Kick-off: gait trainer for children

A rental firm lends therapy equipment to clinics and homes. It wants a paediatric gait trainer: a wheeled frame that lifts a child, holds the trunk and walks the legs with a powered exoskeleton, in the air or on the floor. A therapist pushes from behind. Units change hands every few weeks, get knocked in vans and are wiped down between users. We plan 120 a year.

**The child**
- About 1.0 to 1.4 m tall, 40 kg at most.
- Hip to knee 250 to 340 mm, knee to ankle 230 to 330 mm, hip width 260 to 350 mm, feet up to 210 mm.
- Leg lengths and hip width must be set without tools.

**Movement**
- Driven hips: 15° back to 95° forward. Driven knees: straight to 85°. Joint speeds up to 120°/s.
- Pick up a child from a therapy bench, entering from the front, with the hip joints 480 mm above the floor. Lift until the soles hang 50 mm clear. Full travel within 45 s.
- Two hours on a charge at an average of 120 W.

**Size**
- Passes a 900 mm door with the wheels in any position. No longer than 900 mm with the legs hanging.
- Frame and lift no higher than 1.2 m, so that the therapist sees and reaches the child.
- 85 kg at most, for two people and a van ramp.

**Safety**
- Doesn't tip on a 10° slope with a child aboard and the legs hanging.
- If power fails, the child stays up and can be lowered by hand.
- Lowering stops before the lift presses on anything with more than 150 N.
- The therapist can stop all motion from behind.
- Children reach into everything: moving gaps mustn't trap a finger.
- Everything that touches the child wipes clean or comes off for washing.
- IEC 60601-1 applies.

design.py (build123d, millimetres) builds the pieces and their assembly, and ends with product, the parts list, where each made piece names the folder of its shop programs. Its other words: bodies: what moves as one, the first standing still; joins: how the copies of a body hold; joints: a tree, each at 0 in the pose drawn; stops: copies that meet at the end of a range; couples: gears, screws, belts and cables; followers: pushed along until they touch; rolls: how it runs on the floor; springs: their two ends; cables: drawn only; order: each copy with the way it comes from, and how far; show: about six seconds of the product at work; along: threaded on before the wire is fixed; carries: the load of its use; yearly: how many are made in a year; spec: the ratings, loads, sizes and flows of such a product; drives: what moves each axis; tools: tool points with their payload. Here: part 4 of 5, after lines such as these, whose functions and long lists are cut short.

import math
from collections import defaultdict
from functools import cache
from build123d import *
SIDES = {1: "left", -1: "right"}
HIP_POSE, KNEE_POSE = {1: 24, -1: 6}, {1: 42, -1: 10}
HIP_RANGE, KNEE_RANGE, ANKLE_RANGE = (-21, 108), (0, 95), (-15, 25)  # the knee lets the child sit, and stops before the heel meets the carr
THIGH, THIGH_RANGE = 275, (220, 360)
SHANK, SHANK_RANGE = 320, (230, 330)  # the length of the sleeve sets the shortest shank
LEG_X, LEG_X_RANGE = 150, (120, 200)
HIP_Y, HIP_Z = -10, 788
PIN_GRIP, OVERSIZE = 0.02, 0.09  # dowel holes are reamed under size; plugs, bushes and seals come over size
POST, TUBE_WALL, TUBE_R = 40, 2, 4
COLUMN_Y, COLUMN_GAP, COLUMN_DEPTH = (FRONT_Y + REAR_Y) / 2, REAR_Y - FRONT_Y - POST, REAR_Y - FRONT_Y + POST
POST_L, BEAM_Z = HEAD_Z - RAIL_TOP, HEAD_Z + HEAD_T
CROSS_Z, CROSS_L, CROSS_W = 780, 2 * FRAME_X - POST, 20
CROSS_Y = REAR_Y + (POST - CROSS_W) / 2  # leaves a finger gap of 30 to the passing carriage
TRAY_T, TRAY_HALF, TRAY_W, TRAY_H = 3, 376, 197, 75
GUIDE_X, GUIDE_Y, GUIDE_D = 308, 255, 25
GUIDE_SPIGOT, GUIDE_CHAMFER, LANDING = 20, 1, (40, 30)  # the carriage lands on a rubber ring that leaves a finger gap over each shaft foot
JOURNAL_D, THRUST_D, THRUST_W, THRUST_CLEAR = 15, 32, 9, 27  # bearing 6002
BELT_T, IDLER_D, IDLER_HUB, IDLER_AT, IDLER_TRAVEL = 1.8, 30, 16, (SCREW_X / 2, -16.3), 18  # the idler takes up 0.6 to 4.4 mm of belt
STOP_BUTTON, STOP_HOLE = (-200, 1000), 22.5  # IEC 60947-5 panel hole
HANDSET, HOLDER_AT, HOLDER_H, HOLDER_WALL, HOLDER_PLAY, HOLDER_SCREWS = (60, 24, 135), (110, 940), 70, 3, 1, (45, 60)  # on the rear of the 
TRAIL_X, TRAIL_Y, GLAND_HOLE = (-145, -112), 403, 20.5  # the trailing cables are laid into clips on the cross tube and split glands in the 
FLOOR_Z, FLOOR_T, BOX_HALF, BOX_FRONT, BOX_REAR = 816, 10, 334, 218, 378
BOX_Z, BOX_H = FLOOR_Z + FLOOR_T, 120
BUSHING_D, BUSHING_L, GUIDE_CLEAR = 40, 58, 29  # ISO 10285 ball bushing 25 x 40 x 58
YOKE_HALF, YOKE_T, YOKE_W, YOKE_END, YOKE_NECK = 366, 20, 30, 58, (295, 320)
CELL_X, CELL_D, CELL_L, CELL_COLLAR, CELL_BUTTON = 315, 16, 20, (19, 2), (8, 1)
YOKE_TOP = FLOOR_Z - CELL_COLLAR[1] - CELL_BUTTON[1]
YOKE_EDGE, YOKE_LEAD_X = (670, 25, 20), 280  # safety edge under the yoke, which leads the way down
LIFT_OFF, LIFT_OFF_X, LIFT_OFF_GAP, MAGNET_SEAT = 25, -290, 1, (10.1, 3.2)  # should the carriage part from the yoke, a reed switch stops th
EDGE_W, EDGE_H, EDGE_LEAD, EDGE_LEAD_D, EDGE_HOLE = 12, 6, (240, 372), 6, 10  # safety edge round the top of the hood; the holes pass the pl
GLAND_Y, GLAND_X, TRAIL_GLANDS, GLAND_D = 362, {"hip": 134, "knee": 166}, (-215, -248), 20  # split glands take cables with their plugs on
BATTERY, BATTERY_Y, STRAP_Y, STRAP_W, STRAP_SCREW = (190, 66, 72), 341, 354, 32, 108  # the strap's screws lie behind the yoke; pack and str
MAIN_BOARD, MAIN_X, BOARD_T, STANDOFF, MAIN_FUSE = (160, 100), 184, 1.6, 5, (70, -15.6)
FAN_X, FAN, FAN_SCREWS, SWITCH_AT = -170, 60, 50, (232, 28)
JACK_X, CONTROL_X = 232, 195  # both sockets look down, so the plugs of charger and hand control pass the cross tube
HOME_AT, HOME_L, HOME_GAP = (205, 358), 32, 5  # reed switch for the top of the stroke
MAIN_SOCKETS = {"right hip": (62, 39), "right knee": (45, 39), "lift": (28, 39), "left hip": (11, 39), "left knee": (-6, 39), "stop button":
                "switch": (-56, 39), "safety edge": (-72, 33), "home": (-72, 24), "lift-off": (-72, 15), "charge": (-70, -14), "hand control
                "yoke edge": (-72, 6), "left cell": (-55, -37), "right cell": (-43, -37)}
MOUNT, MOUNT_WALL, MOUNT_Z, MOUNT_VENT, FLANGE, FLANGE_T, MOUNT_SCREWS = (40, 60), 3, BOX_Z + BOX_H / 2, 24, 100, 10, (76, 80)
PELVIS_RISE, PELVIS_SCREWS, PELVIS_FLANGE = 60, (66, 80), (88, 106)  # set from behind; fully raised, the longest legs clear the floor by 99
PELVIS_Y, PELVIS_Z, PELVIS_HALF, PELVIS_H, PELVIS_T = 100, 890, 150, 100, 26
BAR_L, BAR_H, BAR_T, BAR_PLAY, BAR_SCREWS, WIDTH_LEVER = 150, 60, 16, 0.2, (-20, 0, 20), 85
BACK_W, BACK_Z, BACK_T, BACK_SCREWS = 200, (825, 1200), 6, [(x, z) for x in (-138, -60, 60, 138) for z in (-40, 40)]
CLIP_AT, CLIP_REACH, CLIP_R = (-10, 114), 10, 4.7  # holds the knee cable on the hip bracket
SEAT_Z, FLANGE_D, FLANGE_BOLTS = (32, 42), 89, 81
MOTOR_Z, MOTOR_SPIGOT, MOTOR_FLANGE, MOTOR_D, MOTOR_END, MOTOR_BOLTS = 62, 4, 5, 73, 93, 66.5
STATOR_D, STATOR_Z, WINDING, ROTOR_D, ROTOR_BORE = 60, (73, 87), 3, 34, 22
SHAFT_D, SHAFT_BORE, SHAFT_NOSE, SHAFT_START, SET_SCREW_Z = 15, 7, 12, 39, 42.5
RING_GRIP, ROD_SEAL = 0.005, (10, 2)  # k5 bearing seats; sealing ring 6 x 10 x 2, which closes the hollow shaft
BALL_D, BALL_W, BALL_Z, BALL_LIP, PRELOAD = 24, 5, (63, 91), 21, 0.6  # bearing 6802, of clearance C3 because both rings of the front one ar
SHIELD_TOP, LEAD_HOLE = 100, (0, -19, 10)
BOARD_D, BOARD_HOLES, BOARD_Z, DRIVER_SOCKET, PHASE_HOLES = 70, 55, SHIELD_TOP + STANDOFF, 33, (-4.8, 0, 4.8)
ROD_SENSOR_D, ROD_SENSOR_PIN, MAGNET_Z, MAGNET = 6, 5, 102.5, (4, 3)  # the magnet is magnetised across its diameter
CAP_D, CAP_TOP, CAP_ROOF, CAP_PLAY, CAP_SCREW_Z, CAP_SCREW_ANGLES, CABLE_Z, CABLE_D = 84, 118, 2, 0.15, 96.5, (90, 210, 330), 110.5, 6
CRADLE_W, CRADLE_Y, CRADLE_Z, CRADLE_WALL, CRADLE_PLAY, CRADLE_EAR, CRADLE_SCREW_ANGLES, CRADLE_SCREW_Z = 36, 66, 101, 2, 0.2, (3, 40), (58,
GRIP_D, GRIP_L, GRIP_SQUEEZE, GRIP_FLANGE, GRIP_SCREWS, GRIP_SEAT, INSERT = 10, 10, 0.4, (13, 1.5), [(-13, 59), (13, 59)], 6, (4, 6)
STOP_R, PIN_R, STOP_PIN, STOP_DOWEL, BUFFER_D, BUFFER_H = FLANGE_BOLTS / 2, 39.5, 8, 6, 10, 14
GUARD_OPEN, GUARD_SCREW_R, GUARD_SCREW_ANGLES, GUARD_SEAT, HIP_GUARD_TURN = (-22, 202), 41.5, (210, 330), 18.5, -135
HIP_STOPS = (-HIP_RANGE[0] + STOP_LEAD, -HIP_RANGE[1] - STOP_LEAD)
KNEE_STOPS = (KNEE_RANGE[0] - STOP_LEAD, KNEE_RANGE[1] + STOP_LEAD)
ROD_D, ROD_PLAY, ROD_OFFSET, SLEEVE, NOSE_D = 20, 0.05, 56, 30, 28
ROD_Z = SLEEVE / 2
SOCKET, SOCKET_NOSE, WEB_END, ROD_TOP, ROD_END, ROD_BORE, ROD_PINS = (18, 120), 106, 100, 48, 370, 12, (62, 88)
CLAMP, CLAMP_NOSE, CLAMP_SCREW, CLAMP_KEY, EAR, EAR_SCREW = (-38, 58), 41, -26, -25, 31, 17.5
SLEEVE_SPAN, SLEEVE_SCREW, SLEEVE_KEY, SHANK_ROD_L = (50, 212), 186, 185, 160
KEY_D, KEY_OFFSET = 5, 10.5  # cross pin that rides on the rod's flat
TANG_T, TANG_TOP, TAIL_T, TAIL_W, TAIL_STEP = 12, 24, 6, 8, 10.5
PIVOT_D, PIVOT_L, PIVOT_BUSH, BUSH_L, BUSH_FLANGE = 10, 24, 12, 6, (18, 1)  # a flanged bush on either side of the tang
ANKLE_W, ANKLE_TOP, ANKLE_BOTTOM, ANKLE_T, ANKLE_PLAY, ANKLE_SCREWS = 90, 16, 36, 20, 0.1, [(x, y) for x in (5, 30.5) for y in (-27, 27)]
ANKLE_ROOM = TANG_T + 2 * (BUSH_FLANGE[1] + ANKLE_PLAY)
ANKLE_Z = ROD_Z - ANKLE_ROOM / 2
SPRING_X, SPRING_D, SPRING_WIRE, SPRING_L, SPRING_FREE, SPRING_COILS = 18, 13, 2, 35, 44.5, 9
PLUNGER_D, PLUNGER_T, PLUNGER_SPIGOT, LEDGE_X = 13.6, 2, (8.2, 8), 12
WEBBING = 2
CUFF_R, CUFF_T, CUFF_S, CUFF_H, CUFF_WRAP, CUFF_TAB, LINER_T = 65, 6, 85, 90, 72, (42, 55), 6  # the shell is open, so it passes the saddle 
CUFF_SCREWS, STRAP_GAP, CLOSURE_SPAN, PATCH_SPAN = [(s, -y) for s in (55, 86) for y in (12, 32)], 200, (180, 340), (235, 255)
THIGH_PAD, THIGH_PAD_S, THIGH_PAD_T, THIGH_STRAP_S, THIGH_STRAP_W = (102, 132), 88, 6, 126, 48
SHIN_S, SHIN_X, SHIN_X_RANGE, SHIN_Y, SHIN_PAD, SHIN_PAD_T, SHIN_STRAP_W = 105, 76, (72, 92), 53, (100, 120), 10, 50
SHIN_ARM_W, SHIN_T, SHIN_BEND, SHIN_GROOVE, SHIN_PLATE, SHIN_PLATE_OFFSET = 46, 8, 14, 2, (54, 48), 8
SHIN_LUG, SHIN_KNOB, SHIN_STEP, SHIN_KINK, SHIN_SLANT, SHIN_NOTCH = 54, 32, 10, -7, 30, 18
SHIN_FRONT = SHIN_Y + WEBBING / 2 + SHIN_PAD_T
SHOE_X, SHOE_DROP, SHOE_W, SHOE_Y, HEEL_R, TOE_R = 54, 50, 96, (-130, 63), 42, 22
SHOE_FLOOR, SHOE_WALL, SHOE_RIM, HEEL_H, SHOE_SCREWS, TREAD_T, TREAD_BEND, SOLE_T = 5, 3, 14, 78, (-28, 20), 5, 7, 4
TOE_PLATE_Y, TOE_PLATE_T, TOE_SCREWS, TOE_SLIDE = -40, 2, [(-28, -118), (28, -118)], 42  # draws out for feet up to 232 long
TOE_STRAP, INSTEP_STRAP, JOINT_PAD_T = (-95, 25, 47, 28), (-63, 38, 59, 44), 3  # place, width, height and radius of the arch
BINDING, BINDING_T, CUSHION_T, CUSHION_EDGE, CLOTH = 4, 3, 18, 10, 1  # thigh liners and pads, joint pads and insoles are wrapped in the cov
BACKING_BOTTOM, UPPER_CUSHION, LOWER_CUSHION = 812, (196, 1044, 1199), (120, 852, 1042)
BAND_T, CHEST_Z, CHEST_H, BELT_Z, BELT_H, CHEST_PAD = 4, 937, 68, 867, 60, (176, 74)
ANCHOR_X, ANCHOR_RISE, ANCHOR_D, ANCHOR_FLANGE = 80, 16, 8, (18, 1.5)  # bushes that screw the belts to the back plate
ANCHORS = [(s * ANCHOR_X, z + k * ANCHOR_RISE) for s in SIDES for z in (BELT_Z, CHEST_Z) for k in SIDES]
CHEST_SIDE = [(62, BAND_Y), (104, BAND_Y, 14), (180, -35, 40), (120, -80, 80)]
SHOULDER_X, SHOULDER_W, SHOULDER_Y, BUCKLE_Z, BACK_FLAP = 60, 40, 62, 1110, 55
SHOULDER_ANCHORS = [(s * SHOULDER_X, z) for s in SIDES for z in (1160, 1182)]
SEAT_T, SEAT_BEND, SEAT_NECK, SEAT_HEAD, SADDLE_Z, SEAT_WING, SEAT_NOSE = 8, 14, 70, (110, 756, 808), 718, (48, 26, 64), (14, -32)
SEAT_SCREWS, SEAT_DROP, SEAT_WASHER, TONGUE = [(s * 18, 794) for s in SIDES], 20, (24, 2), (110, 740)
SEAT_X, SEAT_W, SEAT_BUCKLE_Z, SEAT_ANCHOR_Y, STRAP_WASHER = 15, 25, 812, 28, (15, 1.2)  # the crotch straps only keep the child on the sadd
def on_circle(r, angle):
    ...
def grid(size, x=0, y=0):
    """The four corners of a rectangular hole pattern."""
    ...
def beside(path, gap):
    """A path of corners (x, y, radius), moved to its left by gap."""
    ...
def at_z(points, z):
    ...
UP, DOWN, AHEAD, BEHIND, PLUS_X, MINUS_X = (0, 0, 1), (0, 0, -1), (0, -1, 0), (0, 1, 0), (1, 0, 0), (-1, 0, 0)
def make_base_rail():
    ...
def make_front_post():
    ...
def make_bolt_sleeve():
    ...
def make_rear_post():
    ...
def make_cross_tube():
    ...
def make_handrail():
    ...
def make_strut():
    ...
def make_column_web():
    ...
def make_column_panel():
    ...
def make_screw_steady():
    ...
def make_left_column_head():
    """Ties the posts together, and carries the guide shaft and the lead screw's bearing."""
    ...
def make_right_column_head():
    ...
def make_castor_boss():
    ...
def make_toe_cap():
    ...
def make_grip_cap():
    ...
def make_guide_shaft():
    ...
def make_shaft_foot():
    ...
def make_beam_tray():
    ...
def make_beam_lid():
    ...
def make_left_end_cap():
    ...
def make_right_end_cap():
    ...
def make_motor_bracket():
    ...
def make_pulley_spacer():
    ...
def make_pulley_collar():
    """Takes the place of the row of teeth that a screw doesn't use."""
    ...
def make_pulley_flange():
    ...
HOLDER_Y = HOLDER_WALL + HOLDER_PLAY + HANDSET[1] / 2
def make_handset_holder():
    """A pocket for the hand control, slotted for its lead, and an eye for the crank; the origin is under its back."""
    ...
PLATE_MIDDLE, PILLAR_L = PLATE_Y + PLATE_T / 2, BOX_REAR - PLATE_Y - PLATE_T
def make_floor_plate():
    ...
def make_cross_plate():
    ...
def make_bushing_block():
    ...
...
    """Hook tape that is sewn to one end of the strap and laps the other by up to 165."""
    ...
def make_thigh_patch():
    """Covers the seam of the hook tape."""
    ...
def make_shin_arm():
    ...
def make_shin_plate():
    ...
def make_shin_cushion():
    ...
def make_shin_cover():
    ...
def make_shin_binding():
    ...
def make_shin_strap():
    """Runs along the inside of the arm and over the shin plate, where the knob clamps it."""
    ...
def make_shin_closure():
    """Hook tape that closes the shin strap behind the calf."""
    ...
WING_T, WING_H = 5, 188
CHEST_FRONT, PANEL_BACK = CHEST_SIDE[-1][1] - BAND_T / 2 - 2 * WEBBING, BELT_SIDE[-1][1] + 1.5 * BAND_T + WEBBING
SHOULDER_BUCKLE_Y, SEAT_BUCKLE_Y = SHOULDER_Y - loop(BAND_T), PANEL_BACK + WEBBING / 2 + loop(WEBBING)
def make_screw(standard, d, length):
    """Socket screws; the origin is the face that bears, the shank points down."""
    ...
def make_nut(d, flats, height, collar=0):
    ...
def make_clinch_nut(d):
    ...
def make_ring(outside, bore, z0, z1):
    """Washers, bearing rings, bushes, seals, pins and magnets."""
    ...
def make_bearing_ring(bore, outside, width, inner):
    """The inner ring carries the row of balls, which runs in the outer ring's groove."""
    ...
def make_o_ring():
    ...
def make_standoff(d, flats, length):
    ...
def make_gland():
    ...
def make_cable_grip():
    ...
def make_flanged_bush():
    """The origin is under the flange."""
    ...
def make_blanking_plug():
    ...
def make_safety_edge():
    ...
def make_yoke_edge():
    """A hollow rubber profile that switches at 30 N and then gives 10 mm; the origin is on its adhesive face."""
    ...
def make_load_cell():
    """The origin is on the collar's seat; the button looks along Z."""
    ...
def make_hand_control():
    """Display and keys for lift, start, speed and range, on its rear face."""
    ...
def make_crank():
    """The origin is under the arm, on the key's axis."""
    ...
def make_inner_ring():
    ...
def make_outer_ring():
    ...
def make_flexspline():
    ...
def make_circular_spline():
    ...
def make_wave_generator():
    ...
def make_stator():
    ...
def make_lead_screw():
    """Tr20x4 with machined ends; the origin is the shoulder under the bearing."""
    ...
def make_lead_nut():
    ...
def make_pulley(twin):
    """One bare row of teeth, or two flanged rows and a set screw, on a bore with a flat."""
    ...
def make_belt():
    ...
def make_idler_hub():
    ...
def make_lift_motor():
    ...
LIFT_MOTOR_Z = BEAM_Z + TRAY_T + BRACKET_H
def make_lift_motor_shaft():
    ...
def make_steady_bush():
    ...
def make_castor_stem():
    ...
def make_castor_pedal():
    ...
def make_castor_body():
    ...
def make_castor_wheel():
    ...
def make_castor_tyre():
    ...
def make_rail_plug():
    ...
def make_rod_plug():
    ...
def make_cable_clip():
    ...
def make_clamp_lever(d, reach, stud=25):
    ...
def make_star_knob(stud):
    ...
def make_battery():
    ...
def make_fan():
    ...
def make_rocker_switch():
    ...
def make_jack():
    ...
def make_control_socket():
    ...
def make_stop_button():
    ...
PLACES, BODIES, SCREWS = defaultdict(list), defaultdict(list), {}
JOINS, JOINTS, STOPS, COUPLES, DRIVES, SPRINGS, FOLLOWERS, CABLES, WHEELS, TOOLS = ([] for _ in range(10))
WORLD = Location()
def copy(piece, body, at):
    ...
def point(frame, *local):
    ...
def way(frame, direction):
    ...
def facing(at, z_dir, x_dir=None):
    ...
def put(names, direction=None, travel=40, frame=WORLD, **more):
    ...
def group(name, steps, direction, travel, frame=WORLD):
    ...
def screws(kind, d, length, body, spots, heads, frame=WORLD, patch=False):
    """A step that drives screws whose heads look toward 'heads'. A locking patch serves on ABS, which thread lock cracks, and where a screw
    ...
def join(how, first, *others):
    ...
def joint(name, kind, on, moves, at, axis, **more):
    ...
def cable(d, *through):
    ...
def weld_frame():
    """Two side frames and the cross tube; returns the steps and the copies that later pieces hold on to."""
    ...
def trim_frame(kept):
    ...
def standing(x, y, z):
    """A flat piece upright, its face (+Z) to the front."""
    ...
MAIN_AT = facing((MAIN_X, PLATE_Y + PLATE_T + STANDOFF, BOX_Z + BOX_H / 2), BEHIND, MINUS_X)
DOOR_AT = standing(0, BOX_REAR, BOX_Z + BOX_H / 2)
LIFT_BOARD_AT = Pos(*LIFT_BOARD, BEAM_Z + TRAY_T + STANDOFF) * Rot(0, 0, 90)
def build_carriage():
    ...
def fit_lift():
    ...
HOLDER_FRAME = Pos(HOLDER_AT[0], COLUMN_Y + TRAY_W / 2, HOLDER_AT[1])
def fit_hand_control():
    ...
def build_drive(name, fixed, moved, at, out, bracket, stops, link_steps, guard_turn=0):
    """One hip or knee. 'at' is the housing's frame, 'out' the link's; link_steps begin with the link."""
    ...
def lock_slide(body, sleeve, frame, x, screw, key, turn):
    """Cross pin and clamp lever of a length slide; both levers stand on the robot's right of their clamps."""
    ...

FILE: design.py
def build_ankle(s, ankle, rod):
    side, axial = SIDES[s], ankle * Rot(0, 90 * s, 0)
    name, foot = f"{side} ankle", f"{side} foot"
    housing, plate = copy(f"{side.title()} ankle housing", foot, axial), copy(f"{side.title()} foot plate", foot, ankle * Pos(-s * SHOE_X, 0, -SHOE_DROP))
    pin = copy("Ankle pin", name, axial * Pos(0, 0, ROD_Z - PIVOT_L / 2))
    outer, inner = copy("Ankle bush", foot, axial * facing((0, 0, ANKLE_Z + ANKLE_ROOM), DOWN)), copy("Ankle bush", foot, axial * Pos(0, 0, ANKLE_Z))
    join("press", rod, pin)
    join("press", housing, outer)
    join("press", plate, inner)
    ankle_joint = joint(name, "hinge", name, foot, point(ankle, s * ROD_Z, 0, 0), PLUS_X, range=list(ANKLE_RANGE))
    STOPS.extend({"joint": name, "at": v, "between": [rod, housing]} for v in ANKLE_RANGE)
    steps = [put(rod), put(pin, UP, 25, axial), *group(f"{side} ankle housing", [put(housing), put(outer, DOWN, 25, axial)], UP, 30, axial)]
    for k, end, swing in ((1, "rear", -ANKLE_RANGE[0]), (-1, "front", ANKLE_RANGE[1])):
        body, at = f"{side} {end} plunger", ankle * facing((s * ROD_Z, k * TAIL_W / 2, -SPRING_X), (0, k, 0))
        plunger, spring = copy("Ankle plunger", body, at), copy("Ankle spring", body, at * Pos(0, 0, PLUNGER_T))
        joint(body, "slide", foot, body, point(at, 0, 0, 0), way(at, UP), range=[0, round(SPRING_X * math.sin(math.radians(swing)), 1)])
        STOPS.append({"joint": body, "at": 0, "between": [plunger, housing]})
        FOLLOWERS.append({"joint": body, "between": [plunger, rod], "toward": -1})
        SPRINGS.append({"copy": spring, "from": [body, point(at, 0, 0, PLUNGER_T)], "to": [foot, point(at, 0, 0, PLUNGER_T + SPRING_L)]})
        steps += group(body, [put(plunger), put(spring, UP, 12, at)], DOWN, 20, axial)
    ankle_joint["holds_by"] = [plunger, rod]  # the front spring keeps the toes up
    return plate, steps + [*group(f"{side} foot plate", [put(plate), put(inner, UP, 10, axial)], DOWN, 15, axial),
                           screws("Cap", 4, 25, foot, [(s * (ANKLE_Z + ANKLE_T), y, -x) for x, y in ANKLE_SCREWS], (s, 0, 0), ankle)]


def build_foot(s, ankle, rod):
    side, at, (plate, steps) = SIDES[s], ankle * Pos(-s * SHOE_X, 0, -SHOE_DROP), build_ankle(s, ankle, rod)
    foot, toes = f"{side} foot", f"{side} toe plate"
    shoe, insole, sole = copy("Shoe", foot, at), copy("Insole", foot, at * Pos(0, 0, SHOE_FLOOR)), copy("Sole", foot, at * Pos(0, 0, -TREAD_T - SOLE_T))
    slider, pad = copy("Toe plate", toes, at * Pos(0, 0, SHOE_FLOOR)), copy("Toe insole", toes, at * Pos(0, 0, SHOE_FLOOR + TOE_PLATE_T))
    loops, closures = ([copy(f"{part} {kind}", foot, at * standing(0, size[0], 0)) for part, size in (("Toe", TOE_STRAP), ("Instep", INSTEP_STRAP))] for kind in ("strap", "closure"))
    heel = copy("Ankle strap", foot, at * Pos(0, 0, HEEL_H - 15))
    clamps = screws("Button", 4, 12, foot, at_z(TOE_SCREWS, SHOE_FLOOR + TOE_PLATE_T), UP, at, patch=True)
    join("glue", plate, sole)
    join("glue", slider, pad)
    join("glue", shoe, *loops, heel)  # one end of the ankle strap is bonded, the other laps the heel cup by 95 with hook and loop; all three straps come off with the shoe for washing
    join("rests", insole, shoe)  # lifts out, over the screws of the shoe
    for loop, closure in zip(loops, closures):
        join("sew", loop, closure)
    joint(f"{side} shoe length", "slide", foot, toes, point(at, 0, TOE_SCREWS[0][1], SHOE_FLOOR), way(at, AHEAD), range=[0, TOE_SLIDE], holds_by=[slider, shoe])
    STOPS.extend({"joint": f"{side} shoe length", "at": v, "between": [slider, clamps["put"][0]]} for v in (0, TOE_SLIDE))
    TOOLS.append({"on": plate, "at": point(at, 0, -20, 0), "payload_kg": 2.5})  # the share of a 40 kg child's leg that hangs at the foot
    return steps + [put(sole, DOWN, 10, at), *group(f"{side} shoe", [put(shoe), put(loops, in_place="wound"), put(closures, in_place="wound")], AHEAD, 200, at),
                    screws("Countersunk", 4, 10, foot, [(0, y, SHOE_FLOOR) for y in SHOE_SCREWS], UP, at, patch=True), put(insole, UP, 95, at),
                    *group(toes, [put(slider), put(pad, UP, 10, at)], AHEAD, 100, at), clamps, put(heel, in_place="wound")]


def fit_cuffs(s, thigh, shank):
    side = SIDES[s]
    upper, lower, flip = f"{side} thigh", f"{side} shank", Rot(0, 90 - 90 * s, 0)
    limb = thigh * Pos(-s * CUFF_R, 0, 0)
    shell, liner = copy(f"{side.title()} thigh shell", upper, limb * Pos(0, 0, -CUFF_S)), copy("Thigh liner", upper, limb * Pos(0, 0, -CUFF_S) * flip)
    pad, binding = (copy(piece, upper, limb * Pos(0, 0, -THIGH_PAD_S)) for piece in ("Thigh pad", "Thigh pad binding"))
    band, tape, patch = (copy(piece, upper, limb * Pos(0, 0, -THIGH_STRAP_S) * flip) for piece in ("Thigh strap", "Thigh closure", "Thigh patch"))
    join("glue", shell, liner, band)  # the strap holds to the shell by hook and loop, and comes off for washing; it runs round the outside, so it pulls on the shell and not on the tape
    join("sew", tape, band, patch)
    join("glue", pad, binding, band)  # the pad holds to the strap by hook and loop
    steps = [put(shell, (-s, 0, 0), 20), screws("Button", 5, 16, upper, [(-s * CUFF_T, y, -x) for x, y in CUFF_SCREWS], (-s, 0, 0), thigh), put(liner, DOWN, 100, thigh),
             put(band, in_place="wound"), put(tape, in_place="wound"), put(patch, AHEAD, 10, thigh), *group(f"{side} thigh pad", [put(pad), put(binding, BEHIND, 20, thigh)], UP, 70, thigh)]
    at = shank * Pos(0, 0, -SHIN_S)
    layer = lambda y, z_dir=AHEAD: at * facing((-s * SHIN_X, -y, 0), z_dir, (s, 0, 0))
    binding, plate = copy("Shin binding", lower, layer(SHIN_Y - WEBBING / 2)), copy("Shin plate", lower, layer(SHIN_FRONT))
    cushions, covers = ([copy(piece, lower, layer(SHIN_Y + WEBBING / 2)), copy(piece, lower, layer(SHIN_Y - WEBBING / 2, BEHIND))] for piece in ("Shin cushion", "Shin cover"))
    band, closure = (copy(piece, lower, at * Pos(-s * SHIN_X, 0, 0) * flip) for piece in ("Shin strap", "Shin closure"))
    join("sew", band, closure)  # sewn on one side, hook and loop on the other
    join("glue", binding, *cushions)
    join("sew", binding, *covers)
    join("glue", plate, covers[0], band)
    pad_steps = [put(binding), *[put(pieces[k], side, 15, at) for pieces in (cushions, covers) for k, side in enumerate((AHEAD, BEHIND))],
                 put(plate, AHEAD, 10, at), put(band, in_place="wound"), put(closure, in_place="wound")]
    return steps + [put(copy("Shin arm", lower, at * flip), (-s, 0, 0), 15), put(copy("Depth knob", lower, at * facing((s * SLEEVE, SHIN_KNOB, 0), (s, 0, 0))), (s, 0, 0), 38),
                    *group(f"{side} shin pad", pad_steps, (-s, 0, 0), 120), put(copy("Pad knob", lower, layer(SHIN_FRONT + WEBBING + 2 * SHIN_T)), AHEAD, 18, at)]


def leg_frames(s):
    """Frames at hip, thigh, knee, shank and ankle, on the links' inner face, with Z up the limb."""
    hip = Pos(s * LEG_X, HIP_Y, HIP_Z)
    thigh = hip * Rot(-HIP_POSE[s], 0, 0)
    knee = thigh * Pos(0, 0, -THIGH)
    shank = knee * Rot(KNEE_POSE[s], 0, 0)
    return hip, thigh, knee, shank, shank * Pos(0, 0, -SHANK)


def clip_frame(s):
    return facing((s * (LEG_X + SEAT_Z[1]), HIP_Y + CLIP_AT[1], HIP_Z - CLIP_AT[0]), (s, 0, 0), DOWN)


def build_leg(s, beam):
    side, title, axial, upright = SIDES[s], SIDES[s].title(), Rot(0, 90 * s, 0), Rot(0, 90, 0)
    hip, thigh, knee, shank, ankle = leg_frames(s)
    slide, upper, middle, lower, end = (f"{side} {part}" for part in ("hip", "thigh", "knee", "shank", "ankle"))
    buffers = lambda angles: [(s * x, y) for x, y in (on_circle(STOP_R, a) for a in angles)]
    bar_end = (s * (LEG_X + SEAT_Z[0]), HIP_Y + BAR_AT[1], PELVIS_Z)
    bar = copy("Width bar", slide, facing(bar_end, AHEAD, (s, 0, 0)))
    bracket = copy("Hip bracket", slide, hip * Pos(min(s, 0) * sum(SEAT_Z), 0, 0) * upright)
    link, rod = copy(f"{title} thigh link", upper, thigh * axial), copy("Thigh rod", upper, thigh * Pos(s * ROD_Z, -ROD_OFFSET, 0) * upright)
    pins = [copy("Spring pin", upper, thigh * axial * Pos(s * x, -ROD_OFFSET, 1)) for x in ROD_PINS]
    plug = copy("Rod plug", upper, thigh * facing((s * ROD_Z, -ROD_OFFSET, -ROD_END), DOWN))
    join("press", link, *pins)
    join("press", rod, plug)
    clamp, sleeve = copy(f"{title} knee bracket", middle, knee * axial), copy(f"{title} shank link", lower, shank * axial)
    inner = copy("Shank rod", end, ankle * Pos(s * ROD_Z, 0, 0) * upright)
    steps = build_drive(slide, slide, upper, hip * axial, thigh * axial, bracket, buffers(HIP_STOPS), [put(link), put(rod, DOWN, 80, thigh), put(pins, (-s, 0, 0), 32), put(plug, DOWN, 15, thigh)],
                        s * HIP_GUARD_TURN)
    steps += [put(bar, (-s, 0, 0), 20), screws("Cap", 8, 25, slide, [(s * (LEG_X + SEAT_Z[1]), bar_end[1], PELVIS_Z + z) for z in BAR_SCREWS], (s, 0, 0))]
    steps += [put(copy("Cable clip", slide, clip_frame(s)), (s, 0, 0), 15), screws("Button", 4, 10, slide, [(0, 0, 2)], UP, clip_frame(s))]
    shank_pin, shank_lock = lock_slide(lower, sleeve, shank, s * ROD_Z, (-EAR_SCREW, -SLEEVE_SCREW), (KEY_OFFSET, -SLEEVE_KEY), (0, 0, s))
    thigh_pin, thigh_lock = lock_slide(middle, clamp, knee, s * ROD_Z, (-ROD_OFFSET - EAR_SCREW, -CLAMP_SCREW), (-ROD_OFFSET + KEY_OFFSET, -CLAMP_KEY), DOWN)
    below = build_drive(middle, middle, lower, knee * axial, shank * axial, clamp, buffers(KNEE_STOPS), [put(sleeve)])
    below += group(f"{side} foot", build_foot(s, ankle, inner), DOWN, 90, shank) + shank_lock
    steps += group(f"{side} lower leg", below, DOWN, 165, thigh) + thigh_lock + fit_cuffs(s, thigh, shank)
    rear = (s * WIDTH_LEVER, PELVIS_Y + PELVIS_T, PELVIS_Z)
    washer, lever = copy("Washer M8", slide, facing(rear, BEHIND)), copy("Width lever", slide, facing(rear, BEHIND, (s, 0, 0)) * Pos(0, 0, 1.6))
    for name, on, moves, at, axis, now, span, pair, stop in (
            ("width", "pelvis", slide, list(rear), (s, 0, 0), LEG_X, LEG_X_RANGE, [bar, beam], [lever, beam]),
            ("thigh length", upper, middle, point(knee, s * ROD_Z, -ROD_OFFSET, 0), way(thigh, DOWN), THIGH, THIGH_RANGE, [clamp, rod], [thigh_pin, rod]),
            ("shank length", lower, end, point(shank, s * ROD_Z, 0, -SLEEVE_KEY), way(shank, DOWN), SHANK, SHANK_RANGE, [sleeve, inner], [shank_pin, inner])):
        joint(f"{side} {name}", "slide", on, moves, at, axis, range=[v - now for v in span], holds_by=pair)
        STOPS.extend({"joint": f"{side} {name}", "at": v - now, "between": stop} for v in span)
    return group(f"{side} leg", steps, AHEAD, 300) + [put(washer, BEHIND, 10), put(lever, BEHIND, 28)]


def fit_pelvis():
    """The beam, and the screws that set its height from behind."""
    p, back = "pelvis", PELVIS_Y + PELVIS_T + FLANGE_T
    beam, spots = copy("Pelvis beam", p, standing(0, PELVIS_Y + PELVIS_T, PELVIS_Z)), grid(PELVIS_SCREWS, 0, PELVIS_Z)
    washers = put([copy("Washer M8", p, facing((x, back, z), BEHIND)) for x, z in spots], BEHIND, 5)
    clamps = screws("Cap", 8, 25, p, [(x, back + 1.6, z) for x, z in spots], BEHIND, patch=True)
    joint("pelvis height", "slide", "carriage", p, [0, PELVIS_Y + PELVIS_T, PELVIS_Z], UP, range=[0, PELVIS_RISE], holds_by=["Pelvis flange-1", beam])
    STOPS.extend({"joint": "pelvis height", "at": v, "between": [clamps["put"][0], "Pelvis flange-1"]} for v in (0, PELVIS_RISE))
    return [put(beam, AHEAD), washers, clamps, *build_leg(1, beam), *build_leg(-1, beam)]


def upholster(binding, foam, cloth_cover, body, at, skirt=0):
    """Foam is glued to a binding, and its cover sewn down over it."""
    pad, skin = copy(foam, body, at), copy(cloth_cover, body, at * Pos(0, 0, -skirt))
    join("glue", binding, pad)
    join("sew", binding, skin)
    return [put(pad, UP, 25, at), put(skin, UP, 25, at)]


def side_views(piece, body, x):
    return [copy(piece, body, facing((s * x, 0, 0), PLUS_X, BEHIND)) for s in SIDES]


def buckles_at(name, body, x, y, z):
    """Each hangs in the loops of its two straps; the fixed end is sewn down on itself."""
    return [copy(name, body, standing(s * x, y, z)) for s in SIDES]


def fit_seat(plate):
    """Arm, saddle and hip cushion, with the crotch straps and the waist panel; two screws set their height from behind."""
    c, under, hip_z = "seat", SADDLE_Z - SEAT_T - WEBBING, sum(SEAT_HEAD[1:]) / 2
    arm = copy("Seat arm", c, WORLD)
    steps = [put(arm)]
    for name, foam, at in (("Seat", "Seat pad", Pos(0, 0, SADDLE_Z)), ("Hip", "Hip cushion", standing(0, SEAT_BACK, hip_z))):
        binding = copy(f"{name} binding", c, at)
        join("glue", arm, binding)
        steps += group(foam.lower(), [put(binding), *upholster(binding, foam, f"{name} cover", c, at * Pos(0, 0, WEBBING), WEBBING)], UP, 10, at)
    straps, tails = side_views("Seat strap", c, SEAT_X), side_views("Seat tail", c, SEAT_X)
    buckles = buckles_at("Seat buckle", c, SEAT_X, SEAT_BUCKLE_Y, SEAT_BUCKLE_Z)
    front, face = copy("Waist panel", c, standing(0, PANEL_BACK, BELT_Z)), copy("Waist strap", c, standing(0, PANEL_BACK - BAND_T, BELT_Z))
    join("sew", front, face, *tails)
    spots = [(x, y, under) for x, y, _ in STRAP_THREADS]
    steps = [put(front), put(face, AHEAD), put(tails, BEHIND), *[put(buckle, along=webbing) for buckle, webbing in zip(buckles, tails)], put(straps, in_place="threaded"),
             *group("saddle", steps, BEHIND, 140), put([copy("Strap washer", c, facing(p, DOWN)) for p in spots], DOWN, 5),
             screws("Button", 5, 10, c, [(x, y, z - STRAP_WASHER[1]) for x, y, z in spots], DOWN)]
    washers = put([copy("Seat washer", c, facing((x, PELVIS_Y, z), BEHIND)) for x, z in SEAT_SCREWS], BEHIND, 5)
    clamps = screws("Cap", 8, 16, c, [(x, PELVIS_Y + SEAT_WASHER[1], z) for x, z in SEAT_SCREWS], BEHIND, patch=True)
    joint("seat height", "slide", "pelvis", c, [0, PELVIS_Y - BACK_T, hip_z], UP, range=[-SEAT_DROP, 0], holds_by=[arm, plate])
    STOPS.extend({"joint": "seat height", "at": v, "between": [clamps["put"][0], plate]} for v in (-SEAT_DROP, 0))
    return [*group("seat", steps, UP, 520), washers, clamps]


def fit_harness():
    """Only screws hold the harness to the back plate, so it comes off for washing."""
    c, face = "pelvis", PELVIS_Y - BACK_T
    at = standing(0, PELVIS_Y, PELVIS_Z)
    plate, binding = copy("Back plate", c, at), copy("Back binding", c, standing(0, face, BACK_Z[1]))
    sewn = [put(binding)]
    for name, size in (("Shoulder", UPPER_CUSHION), ("Lumbar", LOWER_CUSHION)):
        sewn += upholster(binding, f"{name} cushion", f"{name} cover", c, standing(0, face - BINDING_T, sum(size[1:]) / 2))
    bands, tapes, belts, tabs = ([copy(piece, c, Pos(0, 0, z) * Rot(0, 90 - 90 * s, 0)) for s in SIDES] for piece, z in (("Chest band", CHEST_Z), ("Chest strap", CHEST_Z), ("Waist belt", BELT_Z), ("Belt tab", BELT_Z)))
    (x0, y0, _), (x1, y1, _) = beside(CHEST_SIDE, -(BAND_T + WING_T) / 2)[1:3]
    wings = [copy("Side wing", c, facing((s * x0, y0, CHEST_Z - CHEST_H / 2 + 2), (y1 - y0, s * (x0 - x1), 0), (s * (x1 - x0), y1 - y0, 0))) for s in SIDES]
    shoulders, tails = side_views("Shoulder strap", c, SHOULDER_X), side_views("Shoulder tail", c, SHOULDER_X)
    buckles = buckles_at("Shoulder buckle", c, SHOULDER_X, SHOULDER_BUCKLE_Y, BUCKLE_Z)
    chest = standing(0, CHEST_FRONT, CHEST_Z - 2)
    edge = copy("Chest binding", c, chest)
    join("sew", binding, *bands, *belts, *shoulders)
    join("sew", edge, *tails)
    for band, tape, belt, tab, wing in zip(bands, tapes, belts, tabs, wings):
        join("glue", band, wing)
        join("sew", band, tape)
        join("sew", belt, tab)
    sewn += [put(bands + belts, AHEAD), put(tapes + tabs, in_place="wound"), put(wings, UP, 80), put(shoulders, in_place="threaded"),
             *[put(buckle, along=webbing) for buckle, webbing in zip(buckles, shoulders)], put(tails, in_place="threaded"),
             *group("chest pad", [put(edge), *upholster(edge, "Chest pad", "Chest cover", c, chest * Pos(0, 0, BINDING_T))], AHEAD, 20)]
    steps = [put(plate, UP, 210), screws("Countersunk", 5, 16, c, at_z(BACK_SCREWS, BACK_T), UP, at), *fit_seat(plate), *group("harness", sewn, UP, 500)]
    for spots, y, side in ((ANCHORS, face, AHEAD), (SHOULDER_ANCHORS, PELVIS_Y, BEHIND)):
        steps += [put([copy("Anchor bush", c, facing((x, y, z), side)) for x, z in spots], side, 10),
                  screws("Button", 5, 14, c, [(x, y + side[1] * (BINDING_T + BAND_T + ANCHOR_FLANGE[1]), z) for x, z in spots], side, patch=True)]
    return steps


# Supply rails
#   battery   25.2 V (21 to 29.4), 40 A from the pack; the charge socket feeds it through a 3 A fuse and a diode
#   control   25.2 V through a 2 A fuse of its own, the main switch and a diode: fan, hand control, relay coils, and the 3.3 V converter for the controller and its CAN port
#   drives    25.2 V, 26 A rated and 32 A at most (the lift moves only while the legs stand), through the 40 A main fuse and two relays in series; each relay's coil current runs through its own contact of the stop button
#             before the relays close, a transistor charges the rail from the first stop contact, through a slow 375 mA fuse and 22 ohm; it goes off after 0.3 s, and if the rail hasn't risen by then the relays stay open
#             the point between the relays is read for a welded contact at every start
#             each of the five branches has a 10 A fuse; each driver board makes its own 12 V and 3.3 V
# Loads
#   hip and knee motors (6.5 A, 13 A peak in the phases) and their Hall sensors: the driver board under each cap, by the stator's own leads; it reads two phase currents in both directions
#   hip and knee angles: the encoder under that driver board, which reads the magnet on the encoder rod; the controller keeps knee minus hip angle under 90 degrees, so that the feet stay clear of the yoke and the cross tube
#   those four driver boards: one cable each (two wires of 0.5 mm2 and two contacts a pole, and a CAN pair) with overmoulded plugs, gripped at the drive and in a gland, and hanging in a loop behind the leg
#             a driver draws 8 A at most, so the peak torque is given up to 70 degrees a second
#   lift motor (5 A) and its Hall encoder: the fifth driver board, in the top beam, by a trailing cable of the same kind; its plugs pass the holes of the split glands
#   stop button: a second trailing cable of four cores; hand control: its own lead, to the socket under the carriage
#   home switch and top safety edge (end the way up); yoke edge, both load cells and lift-off switch (end the way down, and the lift backs off 20 mm): a lead each inside the carriage
#   fan, main switch, charge socket and battery: likewise
PLUG_H, LANE_Y, LANE_Z, LANE_STEP = 10, 338, BOX_Z + 86, 7


def main_socket(name, heading=BEHIND):
    return "carriage", point(MAIN_AT, *MAIN_SOCKETS[name], PLUG_H), heading


def through_gland(name, x, lane=None):
    """From a socket of the main board out through the floor; cables for the far side cross over the battery in lanes."""
    c, route = "carriage", [main_socket(name)]
    if lane is not None:
        y, z = LANE_Y + lane * LANE_STEP / 2, LANE_Z + lane * LANE_STEP
        route += [(c, (route[0][1][0] - 34, y, z), MINUS_X), (c, (x + 30, y, z), MINUS_X), (c, (x, GLAND_Y - 12, z - 36), DOWN)]
    return route + [(c, (x, GLAND_Y, BOX_Z + 14), DOWN), (c, (x, GLAND_Y, FLOOR_Z - 35), DOWN)]


def into_drive(body, at):
    return [(body, point(at, 0, y, CABLE_Z), way(at, AHEAD)) for y in (CRADLE_Y + 12, DRIVER_SOCKET)]


def wire_up():
    c, f = "carriage", "frame"
    for s, side in SIDES.items():
        hip, _, knee, *_ = (frame * Rot(0, 90 * s, 0) for frame in leg_frames(s))
        low, (x, y, z) = point(knee, s * (60 - 10 * s), 150, CABLE_Z - 10), point(clip_frame(s), CLIP_REACH, 0, CLIP_R)
        cable(CABLE_D, *through_gland(f"{side} hip", s * GLAND_X["hip"], None if s > 0 else 0), (c, (s * 190, 250, 540), (s * 0.7, -0.7, 0)),
              (f"{side} hip", (s * (LEG_X + CABLE_Z), 145, 700), (0, -0.25, 1)), *into_drive(f"{side} hip", hip))
        cable(CABLE_D, *through_gland(f"{side} knee", s * GLAND_X["knee"], None if s > 0 else 1), (c, (s * 170, 270, 660), (s * 0.3, -1, 0)),
              (f"{side} hip", (x, y + 40, z), AHEAD), (f"{side} hip", (x, y - 10, z), AHEAD), (f"{side} hip", (x + s * 12, y - 38, z - 45), (0, 0.1, -1)),
              (f"{side} knee", (s * 225, 185 - 25 * s, 540), DOWN), (f"{side} knee", low, (s * 0.25, -1, 0.15)), *into_drive(f"{side} knee", knee))
        for body, at in ((f"{side} hip", hip), (f"{side} knee", knee)):
            for d, x in ((4, -1.5), (2, 2.5)):  # phases, Hall sensors
                cable(d, *[(body, point(at, x, LEAD_HOLE[1], z), way(at, UP)) for z in (STATOR_Z[1] + WINDING, BOARD_Z)])
    lift_plug = (f, point(LIFT_BOARD_AT, 0, DRIVER_SOCKET, CABLE_Z - BOARD_Z), PLUS_X)
    button, arch, behind = (STOP_BUTTON[0], COLUMN_Y + TRAY_W / 2 - 34, STOP_BUTTON[1] + 10), BEAM_Z + 60, CROSS_Y + CROSS_W / 2 + CLIP_R
    ends = ([(f, ((button[0] + TRAIL_X[0]) / 2, TRAIL_Y - 4, arch), MINUS_X), (f, button, DOWN)], [(f, (TRAIL_X[1] + 30, TRAIL_Y, arch), PLUS_X), (f, (40, TRAIL_Y, BEAM_Z + 42), PLUS_X), lift_plug])
    for name, lane, start, x, low, end in zip(("stop button", "lift"), (3, 2), TRAIL_GLANDS, TRAIL_X, (470, 430), ends):
        cable(CABLE_D, *through_gland(name, start, lane), (c, (start, GLAND_Y, low + 150), DOWN), (c, ((start + x) / 2, (GLAND_Y + behind) / 2, low), (x - start, behind - GLAND_Y, 0)),
              *[(f, (x, behind, z), UP) for z in (low + 150, CROSS_Z - POST, CROSS_Z + POST)], *[(f, (x, TRAIL_Y, z), UP) for z in (BEAM_Z - 20, BEAM_Z + 30)], *end)
    pads = point(LIFT_BOARD_AT, 0, LEAD_HOLE[1], BOARD_T)
    cable(5, (f, (159, COLUMN_Y + 14, LIFT_MOTOR_Z + 19), PLUS_X), (f, (pads[0], pads[1], pads[2] + 14), DOWN), (f, pads, DOWN))
    cable(7, (c, (BATTERY[0] / 2, BATTERY_Y - 8, BOX_Z + 24), PLUS_X), main_socket("battery", AHEAD))
    cable(3, main_socket("switch"), (c, point(DOOR_AT, *SWITCH_AT, 15), BEHIND))
    cable(3, main_socket("charge"), (c, (JACK_X, GLAND_Y, FLOOR_Z + 13), DOWN))
    cable(4, main_socket("hand control"), (c, (CONTROL_X, GLAND_Y, FLOOR_Z + 14), DOWN))
    cable(2.5, main_socket("home"), (c, (*HOME_AT, BEAM_Z - 3 - HOME_GAP - HOME_L), UP))
    cable(2.5, main_socket("safety edge"), (c, (*EDGE_LEAD, BOX_Z + BOX_H - 4), UP))
    x, y, z = point(HOLDER_FRAME, 0, HOLDER_Y, HOLDER_WALL)
    cable(5, (f, (x, y, z), DOWN), (f, (x, y + 4, CROSS_Z - POST), DOWN), (c, ((x + CONTROL_X) / 2, (y + GLAND_Y) / 2, 450), (0.7, -0.7, 0)), *[(c, (CONTROL_X, GLAND_Y, FLOOR_Z - drop), UP) for drop in (120, 7)])
    top = BOX_Z + BOX_H - 7
    cable(2.5, main_socket("lift-off"), (c, (MAIN_X, LANE_Y - 12, top), MINUS_X), (c, (LIFT_OFF_X + 50, LANE_Y - 12, top - 20), MINUS_X), (c, (LIFT_OFF_X, COLUMN_Y, YOKE_TOP + LIFT_OFF_GAP + HOME_L), DOWN))
    cable(2.5, main_socket("left cell"), (c, (YOKE_LEAD_X, GLAND_Y - 10, BOX_Z + 40), PLUS_X), (c, (CELL_X, COLUMN_Y, FLOOR_Z + CELL_L), DOWN))
    cable(2.5, main_socket("right cell"), (c, (MAIN_X, LANE_Y - 16, top), MINUS_X), (c, (LIFT_OFF_X + 40, LANE_Y - 16, top - 14), MINUS_X), (c, (-CELL_X, COLUMN_Y, FLOOR_Z + CELL_L), DOWN))
    cable(2.5, main_socket("yoke edge"), (c, (YOKE_LEAD_X - 10, COLUMN_Y + 14, BOX_Z + 85), PLUS_X), (c, (YOKE_LEAD_X, COLUMN_Y, BOX_Z + 30), DOWN), ("yoke", (YOKE_LEAD_X, COLUMN_Y, YOKE_TOP - YOKE_T + 5), DOWN))
    cable(2.5, main_socket("fan"), (c, (MAIN_X, LANE_Y - 8, top), MINUS_X), (c, (FAN_X + 70, LANE_Y - 8, top), MINUS_X), (c, point(DOOR_AT, FAN_X + 20, FAN / 2, 8), DOWN))


BODIES["frame"] = []
ORDER, KEPT = weld_frame()
ORDER += trim_frame(KEPT) + group("carriage", build_carriage(), AHEAD, 220) + fit_lift() + fit_hand_control() + fit_pelvis() + fit_harness()
wire_up()

if __name__ == "__main__":
    assembly = Compound(children=[
        *[at * make_base_rail() for at in PLACES["Base rail"]],  # Base rail
        *[at * make_castor_boss() for at in PLACES["Castor boss"]],  # Castor boss
        *[at * make_front_post() for at in PLACES["Front post"]],  # Front post

        *[at * make_rear_post() for at in PLACES["Rear post"]],  # Rear post
        *[at * make_bolt_sleeve() for at in PLACES["Bolt sleeve"]],  # Bolt sleeve
        *[at * make_strut() for at in PLACES["Strut"]],  # Strut
        *[at * make_handrail() for at in PLACES["Handrail"]],  # Handrail
        *[at * make_screw_steady() for at in PLACES["Screw steady"]],  # Screw steady
        *[at * make_column_web() for at in PLACES["Column web"]],  # Column web
        *[at * make_left_column_head() for at in PLACES["Left column head"]],  # Left column head
        *[at * make_cross_tube() for at in PLACES["Cross tube"]],  # Cross tube
        *[at * make_right_column_head() for at in PLACES["Right column head"]],  # Right column head
        *[at * make_toe_cap() for at in PLACES["Toe cap"]],  # Toe cap
        *[at * make_rail_plug() for at in PLACES["Rail plug"]],  # Rail plug
        *[at * make_grip_cap() for at in PLACES["Grip cap"]],  # Grip cap
        *[at * make_column_panel() for at in PLACES["Column panel"]],  # Column panel
        *[at * make_steady_bush() for at in PLACES["Steady bush"]],  # Steady bush
        *[at * make_blanking_plug() for at in PLACES["Blanking plug"]],  # Blanking plug
        *[at * make_screw("ISO7380", 5, 8) for at in PLACES["Post screw"]],  # Post screw
        *[at * make_castor_stem() for at in PLACES["Castor stem"]],  # Castor stem
        *[at * make_castor_body() for at in PLACES["Castor body"]],  # Castor body
        *[at * make_castor_pedal() for at in PLACES["Castor pedal"]],  # Castor pedal
        *[at * make_castor_wheel() for at in PLACES["Castor wheel"]],  # Castor wheel
        *[at * make_castor_tyre() for at in PLACES["Castor tyre"]],  # Castor tyre
        *[at * make_cross_plate() for at in PLACES["Cross plate"]],  # Cross plate
        *[at * make_bushing_block() for at in PLACES["Bushing block"]],  # Bushing block
        *[at * make_ring(BUSHING_D, GUIDE_D + 0.04, 0, BUSHING_L) for at in PLACES["Ball bushing"]],  # Ball bushing
        *[at * make_screw("ISO4762", 6, 20) for at in PLACES["Cap screw M6x20, thread lock"]],  # Cap screw M6x20, thread lock
        *[at * make_floor_plate() for at in PLACES["Floor plate"]],  # Floor plate
        *[at * make_hood() for at in PLACES["Hood"]],  # Hood
        *[at * make_vent_grille() for at in PLACES["Vent grille"]],  # Vent grille
        *[at * make_safety_edge() for at in PLACES["Safety edge"]],  # Safety edge
        *[at * make_yoke_edge() for at in PLACES["Yoke edge"]],  # Yoke edge
        *[at * make_ring(8, 0, -HOME_L, 0) for at in PLACES["Lift-off switch"]],  # Lift-off switch
        *[at * make_load_cell() for at in PLACES["Load cell"]],  # Load cell
        *[at * make_gland() for at in PLACES["Cable gland"]],  # Cable gland
        *[at * make_nut(GLAND_D, 24, 5) for at in PLACES["Gland nut"]],  # Gland nut
        *[at * make_standoff(3, 5, STANDOFF) for at in PLACES["Board standoff"]],  # Board standoff
        *[at * make_main_board() for at in PLACES["Main board"]],  # Main board
        *[at * make_screw("ISO7380", 3, 6) for at in PLACES["Button screw M3x6, thread lock"]],  # Button screw M3x6, thread lock
        *[at * make_standoff(4, 7, PILLAR_L) for at in PLACES["Panel pillar"]],  # Panel pillar
        *[at * make_mount_tube() for at in PLACES["Mount tube"]],  # Mount tube
        *[at * make_mount_flange() for at in PLACES["Mount flange"]],  # Mount flange
        *[at * make_pelvis_flange() for at in PLACES["Pelvis flange"]],  # Pelvis flange
        *[at * make_battery_strap() for at in PLACES["Battery strap"]],  # Battery strap
        *[at * make_clinch_nut(4) for at in PLACES["Clinch nut M4"]],  # Clinch nut M4
        *[at * make_screw("ISO7380", 4, 8) for at in PLACES["Button screw M4x8, thread lock"]],  # Button screw M4x8, thread lock
        *[at * make_ring(8, 0, -HOME_L, 0) for at in PLACES["Home switch"]],  # Home switch
        *[at * make_nut(8, 13, 4) for at in PLACES["Switch nut"]],  # Switch nut
        *[at * make_jack() for at in PLACES["Charge socket"]],  # Charge socket
        *[at * make_control_socket() for at in PLACES["Hand control socket"]],  # Hand control socket
        *[at * make_screw("ISO4762", 8, 20) for at in PLACES["Cap screw M8x20, thread lock"]],  # Cap screw M8x20, thread lock
        *[at * make_battery() for at in PLACES["Battery"]],  # Battery
        *[at * make_screw("ISO10642", 4, 16) for at in PLACES["Countersunk screw M4x16, nylon locking patch"]],  # Countersunk screw M4x16, nylon locking patch
        *[at * make_rear_panel() for at in PLACES["Rear panel"]],  # Rear panel
        *[at * make_fan() for at in PLACES["Fan"]],  # Fan
        *[at * make_rocker_switch() for at in PLACES["Main switch"]],  # Main switch
        *[at * make_screw("ISO7380", 4, 8) for at in PLACES["Button screw M4x8, nylon locking patch"]],  # Button screw M4x8, nylon locking patch
        *[at * make_screw("ISO7380", 4, 10) for at in PLACES["Button screw M4x10, thread lock"]],  # Button screw M4x10, thread lock
        *[at * make_shaft_foot() for at in PLACES["Shaft foot"]],  # Shaft foot
        *[at * make_screw("ISO4762", 6, 25) for at in PLACES["Cap screw M6x25, thread lock"]],  # Cap screw M6x25, thread lock
        *[at * make_ring(LANDING[0], GUIDE_D + 0.5, 0, LANDING[1]) for at in PLACES["Landing buffer"]],  # Landing buffer
        *[at * make_ring(6, 0, -10, 0) for at in PLACES["Set screw M6x10, thread lock"]],  # Set screw M6x10, thread lock
        *[at * make_guide_shaft() for at in PLACES["Guide shaft"]],  # Guide shaft
        *[at * make_nut_arm() for at in PLACES["Nut arm"]],  # Nut arm
        *[at * make_lead_nut() for at in PLACES["Lead nut"]],  # Lead nut
        *[at * make_screw("ISO4762", 5, 16) for at in PLACES["Cap screw M5x16, thread lock"]],  # Cap screw M5x16, thread lock
        *[at * make_lead_screw() for at in PLACES["Lead screw"]],  # Lead screw
        *[at * make_bearing_ring(JOURNAL_D, THRUST_D, THRUST_W, True) for at in PLACES["Bearing 6002 inner ring"]],  # Bearing 6002 inner ring
        *[at * make_bearing_ring(JOURNAL_D, THRUST_D, THRUST_W, False) for at in PLACES["Bearing 6002 outer ring"]],  # Bearing 6002 outer ring
        *[at * make_beam_tray() for at in PLACES["Beam tray"]],  # Beam tray
        *[at * make_ring(10, 0, 0, 3) for at in PLACES["Home magnet"]],  # Home magnet
        *[at * make_clinch_nut(5) for at in PLACES["Clinch nut M5"]],  # Clinch nut M5
        *[at * make_idler_hub() for at in PLACES["Idler hub"]],  # Idler hub
        *[at * make_ring(IDLER_D - 0.04, 10.1, 6, 32) for at in PLACES["Idler roller"]],  # Idler roller
        *[at * make_ring(12, 6.4, 0, 1.6) for at in PLACES["Washer M6"]],  # Washer M6
        *[at * make_screw("ISO4762", 6, 12) for at in PLACES["Cap screw M6x12, thread lock"]],  # Cap screw M6x12, thread lock
        *[at * make_pulley(False) for at in PLACES["Screw pulley"]],  # Screw pulley
        *[at * make_pulley_spacer() for at in PLACES["Pulley spacer"]],  # Pulley spacer
        *[at * make_pulley_collar() for at in PLACES["Pulley collar"]],  # Pulley collar
        *[at * make_pulley_flange() for at in PLACES["Pulley flange"]],  # Pulley flange
        *[at * make_nut(10, 16, 8.4, 3) for at in PLACES["Lock nut M10"]],  # Lock nut M10
        *[at * make_lift_motor() for at in PLACES["Lift motor"]],  # Lift motor
        *[at * make_lift_motor_shaft() for at in PLACES["Lift motor shaft"]],  # Lift motor shaft
        *[at * make_pulley(True) for at in PLACES["Motor pulley"]],  # Motor pulley
        *[at * make_ring(4, 0, -5, 0) for at in PLACES["Set screw M4x5, thread lock"]],  # Set screw M4x5, thread lock
        *[at * make_motor_bracket() for at in PLACES["Motor bracket"]],  # Motor bracket
        *[at * make_screw("ISO7380", 5, 10) for at in PLACES["Button screw M5x10, thread lock"]],  # Button screw M5x10, thread lock
        *[at * make_belt() for at in PLACES["Toothed belt"]],  # Toothed belt
        *[at * make_driver_board() for at in PLACES["Driver board"]],  # Driver board
        *[at * make_stop_button() for at in PLACES["Emergency stop button"]],  # Emergency stop button
        *[at * make_ring(28, 22, 0, 6) for at in PLACES["Stop button nut"]],  # Stop button nut
        *[at * make_beam_lid() for at in PLACES["Beam lid"]],  # Beam lid
        *[at * make_left_end_cap() for at in PLACES["Left end cap"]],  # Left end cap
        *[at * make_right_end_cap() for at in PLACES["Right end cap"]],  # Right end cap
        *[at * make_handset_holder() for at in PLACES["Handset holder"]],  # Handset holder
        *[at * make_hand_control() for at in PLACES["Hand control"]],  # Hand control
        *[at * make_crank() for at in PLACES["Crank"]],  # Crank
        *[at * make_pelvis_beam() for at in PLACES["Pelvis beam"]],  # Pelvis beam
        *[at * make_ring(16, 8.4, 0, 1.6) for at in PLACES["Washer M8"]],  # Washer M8
        *[at * make_screw("ISO4762", 8, 25) for at in PLACES["Cap screw M8x25, nylon locking patch"]],  # Cap screw M8x25, nylon locking patch
        *[at * make_screw("ISO4762", 8, 25) for at in PLACES["Cap screw M8x25, thread lock"]],  # Cap screw M8x25, thread lock
        *[at * make_width_bar() for at in PLACES["Width bar"]],  # Width bar
        *[at * make_hip_bracket() for at in PLACES["Hip bracket"]],  # Hip bracket
        *[at * make_left_thigh_link() for at in PLACES["Left thigh link"]],  # Left thigh link
        *[at * make_thigh_rod() for at in PLACES["Thigh rod"]],  # Thigh rod
        *[at * make_ring(5, 3, 0, 28) for at in PLACES["Spring pin"]],  # Spring pin
        *[at * make_rod_plug() for at in PLACES["Rod plug"]],  # Rod plug
        *[at * make_left_knee_bracket() for at in PLACES["Left knee bracket"]],  # Left knee bracket
        *[at * make_left_shank_link() for at in PLACES["Left shank link"]],  # Left shank link
        *[at * make_shank_rod() for at in PLACES["Shank rod"]],  # Shank rod
        *[at * make_motor_housing() for at in PLACES["Motor housing"]],  # Motor housing
        *[at * make_stator() for at in PLACES["Stator"]],  # Stator
        *[at * make_end_shield() for at in PLACES["End shield"]],  # End shield
        *[at * make_rotor_shaft() for at in PLACES["Rotor shaft"]],  # Rotor shaft
        *[at * make_ring(ROTOR_D, ROTOR_BORE, STATOR_Z[0] - 1, STATOR_Z[1] + 1) for at in PLACES["Rotor"]],  # Rotor
        *[at * make_wave_generator() for at in PLACES["Wave generator"]],  # Wave generator
        *[at * make_bearing_ring(SHAFT_D, BALL_D, BALL_W, True) for at in PLACES["Bearing 6802 inner ring"]],  # Bearing 6802 inner ring
        *[at * make_bearing_ring(SHAFT_D, BALL_D, BALL_W, False) for at in PLACES["Bearing 6802 outer ring"]],  # Bearing 6802 outer ring
        *[at * make_ring(BALL_D + OVERSIZE, SHAFT_D, MOTOR_Z - MOTOR_SPIGOT, MOTOR_Z) for at in PLACES["Shaft seal"]],  # Shaft seal
        *[at * make_ring(LEAD_HOLE[2] + OVERSIZE, LEAD_HOLE[2] - 2.4, BALL_Z[1] - 0.5, SHIELD_TOP + 1.5) for at in PLACES["Lead bush"]],  # Lead bush
        *[at * make_ring(ROD_SEAL[0] + OVERSIZE, ROD_SENSOR_D, 0, ROD_SEAL[1]) for at in PLACES["Rod seal"]],  # Rod seal
        *[at * make_ring(BALL_D - 0.4, 19.5, BALL_Z[1] + BALL_W, BALL_Z[1] + BALL_W + PRELOAD) for at in PLACES["Wave spring"]],  # Wave spring
        *[at * make_screw("ISO4762", 3, 12) for at in PLACES["Cap screw M3x12, thread lock"]],  # Cap screw M3x12, thread lock
        *[at * make_o_ring() for at in PLACES["O-ring"]],  # O-ring
        *[at * make_flexspline() for at in PLACES["Flexspline"]],  # Flexspline
        *[at * make_drive_cap() for at in PLACES["Drive cap"]],  # Drive cap
        *[at * make_plug_cradle() for at in PLACES["Plug cradle"]],  # Plug cradle
        *[at * make_plug_lid() for at in PLACES["Plug lid"]],  # Plug lid
        *[at * make_centring_sleeve() for at in PLACES["Centring sleeve"]],  # Centring sleeve
        *[at * make_stop_guard() for at in PLACES["Stop guard"]],  # Stop guard
        *[at * make_ring(STOP_DOWEL, 0, SEAT_Z[0] - BUFFER_H, SEAT_Z[1]) for at in PLACES["Stop dowel"]],  # Stop dowel
        *[at * make_ring(BUFFER_D, STOP_DOWEL - OVERSIZE, SEAT_Z[0] - BUFFER_H, SEAT_Z[0]) for at in PLACES["Stop buffer"]],  # Stop buffer
        *[at * make_gear_housing() for at in PLACES["Gear housing"]],  # Gear housing
        *[at * make_outer_ring() for at in PLACES["Output bearing outer ring"]],  # Output bearing outer ring
        *[at * make_inner_ring() for at in PLACES["Output bearing inner ring"]],  # Output bearing inner ring
        *[at * make_screw("ISO4762", 3, 20) for at in PLACES["Cap screw M3x20, thread lock"]],  # Cap screw M3x20, thread lock
        *[at * make_screw("ISO4762", 5, 12) for at in PLACES["Cap screw M5x12, thread lock"]],  # Cap screw M5x12, thread lock
        *[at * make_circular_spline() for at in PLACES["Circular spline"]],  # Circular spline
        *[at * make_screw("ISO4762", 3, 16) for at in PLACES["Cap screw M3x16, thread lock"]],  # Cap screw M3x16, thread lock
        *[at * make_screw("ISO4762", 4, 35) for at in PLACES["Cap screw M4x35, thread lock"]],  # Cap screw M4x35, thread lock
        *[at * make_drive_cover() for at in PLACES["Drive cover"]],  # Drive cover
        *[at * make_screw("ISO7380", 3, 8) for at in PLACES["Button screw M3x8, nylon locking patch"]],  # Button screw M3x8, nylon locking patch
        *[at * make_screw("ISO10642", 3, 10) for at in PLACES["Countersunk screw M3x10, thread lock"]],  # Countersunk screw M3x10, thread lock
        *[at * make_encoder_rod() for at in PLACES["Encoder rod"]],  # Encoder rod
        *[at * make_ring(MAGNET[0], 0, 0, MAGNET[1]) for at in PLACES["Encoder magnet"]],  # Encoder magnet
        *[at * make_ring(STOP_PIN, 0, 0, 30) for at in PLACES["Stop pin"]],  # Stop pin
        *[at * make_joint_pad() for at in PLACES["Joint pad"]],  # Joint pad
        *[at * make_cable_clip() for at in PLACES["Cable clip"]],  # Cable clip
        *[at * make_cable_grip() for at in PLACES["Cable grip"]],  # Cable grip
        *[at * make_ring(INSERT[0], 3, -INSERT[1], 0) for at in PLACES["Insert M3"]],  # Insert M3
        *[at * make_screw("ISO4762", 3, 12) for at in PLACES["Cap screw M3x12, nylon locking patch"]],  # Cap screw M3x12, nylon locking patch
        *[at * make_ring(KEY_D, 0, 0, 24) for at in PLACES["Cross pin"]],  # Cross pin
        *[at * make_clamp_lever(6, 46) for at in PLACES["Clamp lever"]],  # Clamp lever
        *[at * make_clamp_lever(8, 64) for at in PLACES["Width lever"]],  # Width lever
        *[at * make_left_ankle_housing() for at in PLACES["Left ankle housing"]],  # Left ankle housing
        *[at * make_left_foot_plate() for at in PLACES["Left foot plate"]],  # Left foot plate
        *[at * make_flanged_bush() for at in PLACES["Ankle bush"]],  # Ankle bush
        *[at * make_ring(PIVOT_D, 0, 0, PIVOT_L) for at in PLACES["Ankle pin"]],  # Ankle pin
        *[at * make_ankle_plunger() for at in PLACES["Ankle plunger"]],  # Ankle plunger
        *[at * make_ankle_spring() for at in PLACES["Ankle spring"]],  # Ankle spring
        *[at * make_shoe() for at in PLACES["Shoe"]],  # Shoe
        *[at * make_insole() for at in PLACES["Insole"]],  # Insole
        *[at * make_toe_plate() for at in PLACES["Toe plate"]],  # Toe plate
        *[at * make_toe_insole() for at in PLACES["Toe insole"]],  # Toe insole
        *[at * make_sole() for at in PLACES["Sole"]],  # Sole
        *[at * make_toe_strap() for at in PLACES["Toe strap"]],  # Toe strap
        *[at * make_instep_strap() for at in PLACES["Instep strap"]],  # Instep strap
        *[at * make_toe_closure() for at in PLACES["Toe closure"]],  # Toe closure
        *[at * make_instep_closure() for at in PLACES["Instep closure"]],  # Instep closure
        *[at * make_ankle_strap() for at in PLACES["Ankle strap"]],  # Ankle strap
        *[at * make_screw("ISO4762", 4, 25) for at in PLACES["Cap screw M4x25, thread lock"]],  # Cap screw M4x25, thread lock
        *[at * make_screw("ISO7380", 4, 12) for at in PLACES["Button screw M4x12, nylon locking patch"]],  # Button screw M4x12, nylon locking patch
        *[at * make_screw("ISO10642", 4, 10) for at in PLACES["Countersunk screw M4x10, nylon locking patch"]],  # Countersunk screw M4x10, nylon locking patch
        *[at * make_left_thigh_shell() for at in PLACES["Left thigh shell"]],  # Left thigh shell
        *[at * make_right_thigh_shell() for at in PLACES["Right thigh shell"]],  # Right thigh shell
        *[at * make_thigh_liner() for at in PLACES["Thigh liner"]],  # Thigh liner
        *[at * make_thigh_pad() for at in PLACES["Thigh pad"]],  # Thigh pad
        *[at * make_thigh_pad_binding() for at in PLACES["Thigh pad binding"]],  # Thigh pad binding
        *[at * make_thigh_strap() for at in PLACES["Thigh strap"]],  # Thigh strap
        *[at * make_thigh_closure() for at in PLACES["Thigh closure"]],  # Thigh closure
        *[at * make_thigh_patch() for at in PLACES["Thigh patch"]],  # Thigh patch
        *[at * make_screw("ISO7380", 5, 16) for at in PLACES["Button screw M5x16, thread lock"]],  # Button screw M5x16, thread lock
        *[at * make_shin_binding() for at in PLACES["Shin binding"]],  # Shin binding
        *[at * make_shin_plate() for at in PLACES["Shin plate"]],  # Shin plate
        *[at * make_shin_cushion() for at in PLACES["Shin cushion"]],  # Shin cushion
        *[at * make_shin_cover() for at in PLACES["Shin cover"]],  # Shin cover
        *[at * make_shin_strap() for at in PLACES["Shin strap"]],  # Shin strap
        *[at * make_shin_closure() for at in PLACES["Shin closure"]],  # Shin closure
        *[at * make_shin_arm() for at in PLACES["Shin arm"]],  # Shin arm
        *[at * make_star_knob(35) for at in PLACES["Depth knob"]],  # Depth knob
        *[at * make_star_knob(16) for at in PLACES["Pad knob"]],  # Pad knob
        *[at * make_right_thigh_link() for at in PLACES["Right thigh link"]],  # Right thigh link
        *[at * make_right_knee_bracket() for at in PLACES["Right knee bracket"]],  # Right knee bracket
        *[at * make_right_shank_link() for at in PLACES["Right shank link"]],  # Right shank link
        *[at * make_right_ankle_housing() for at in PLACES["Right ankle housing"]],  # Right ankle housing
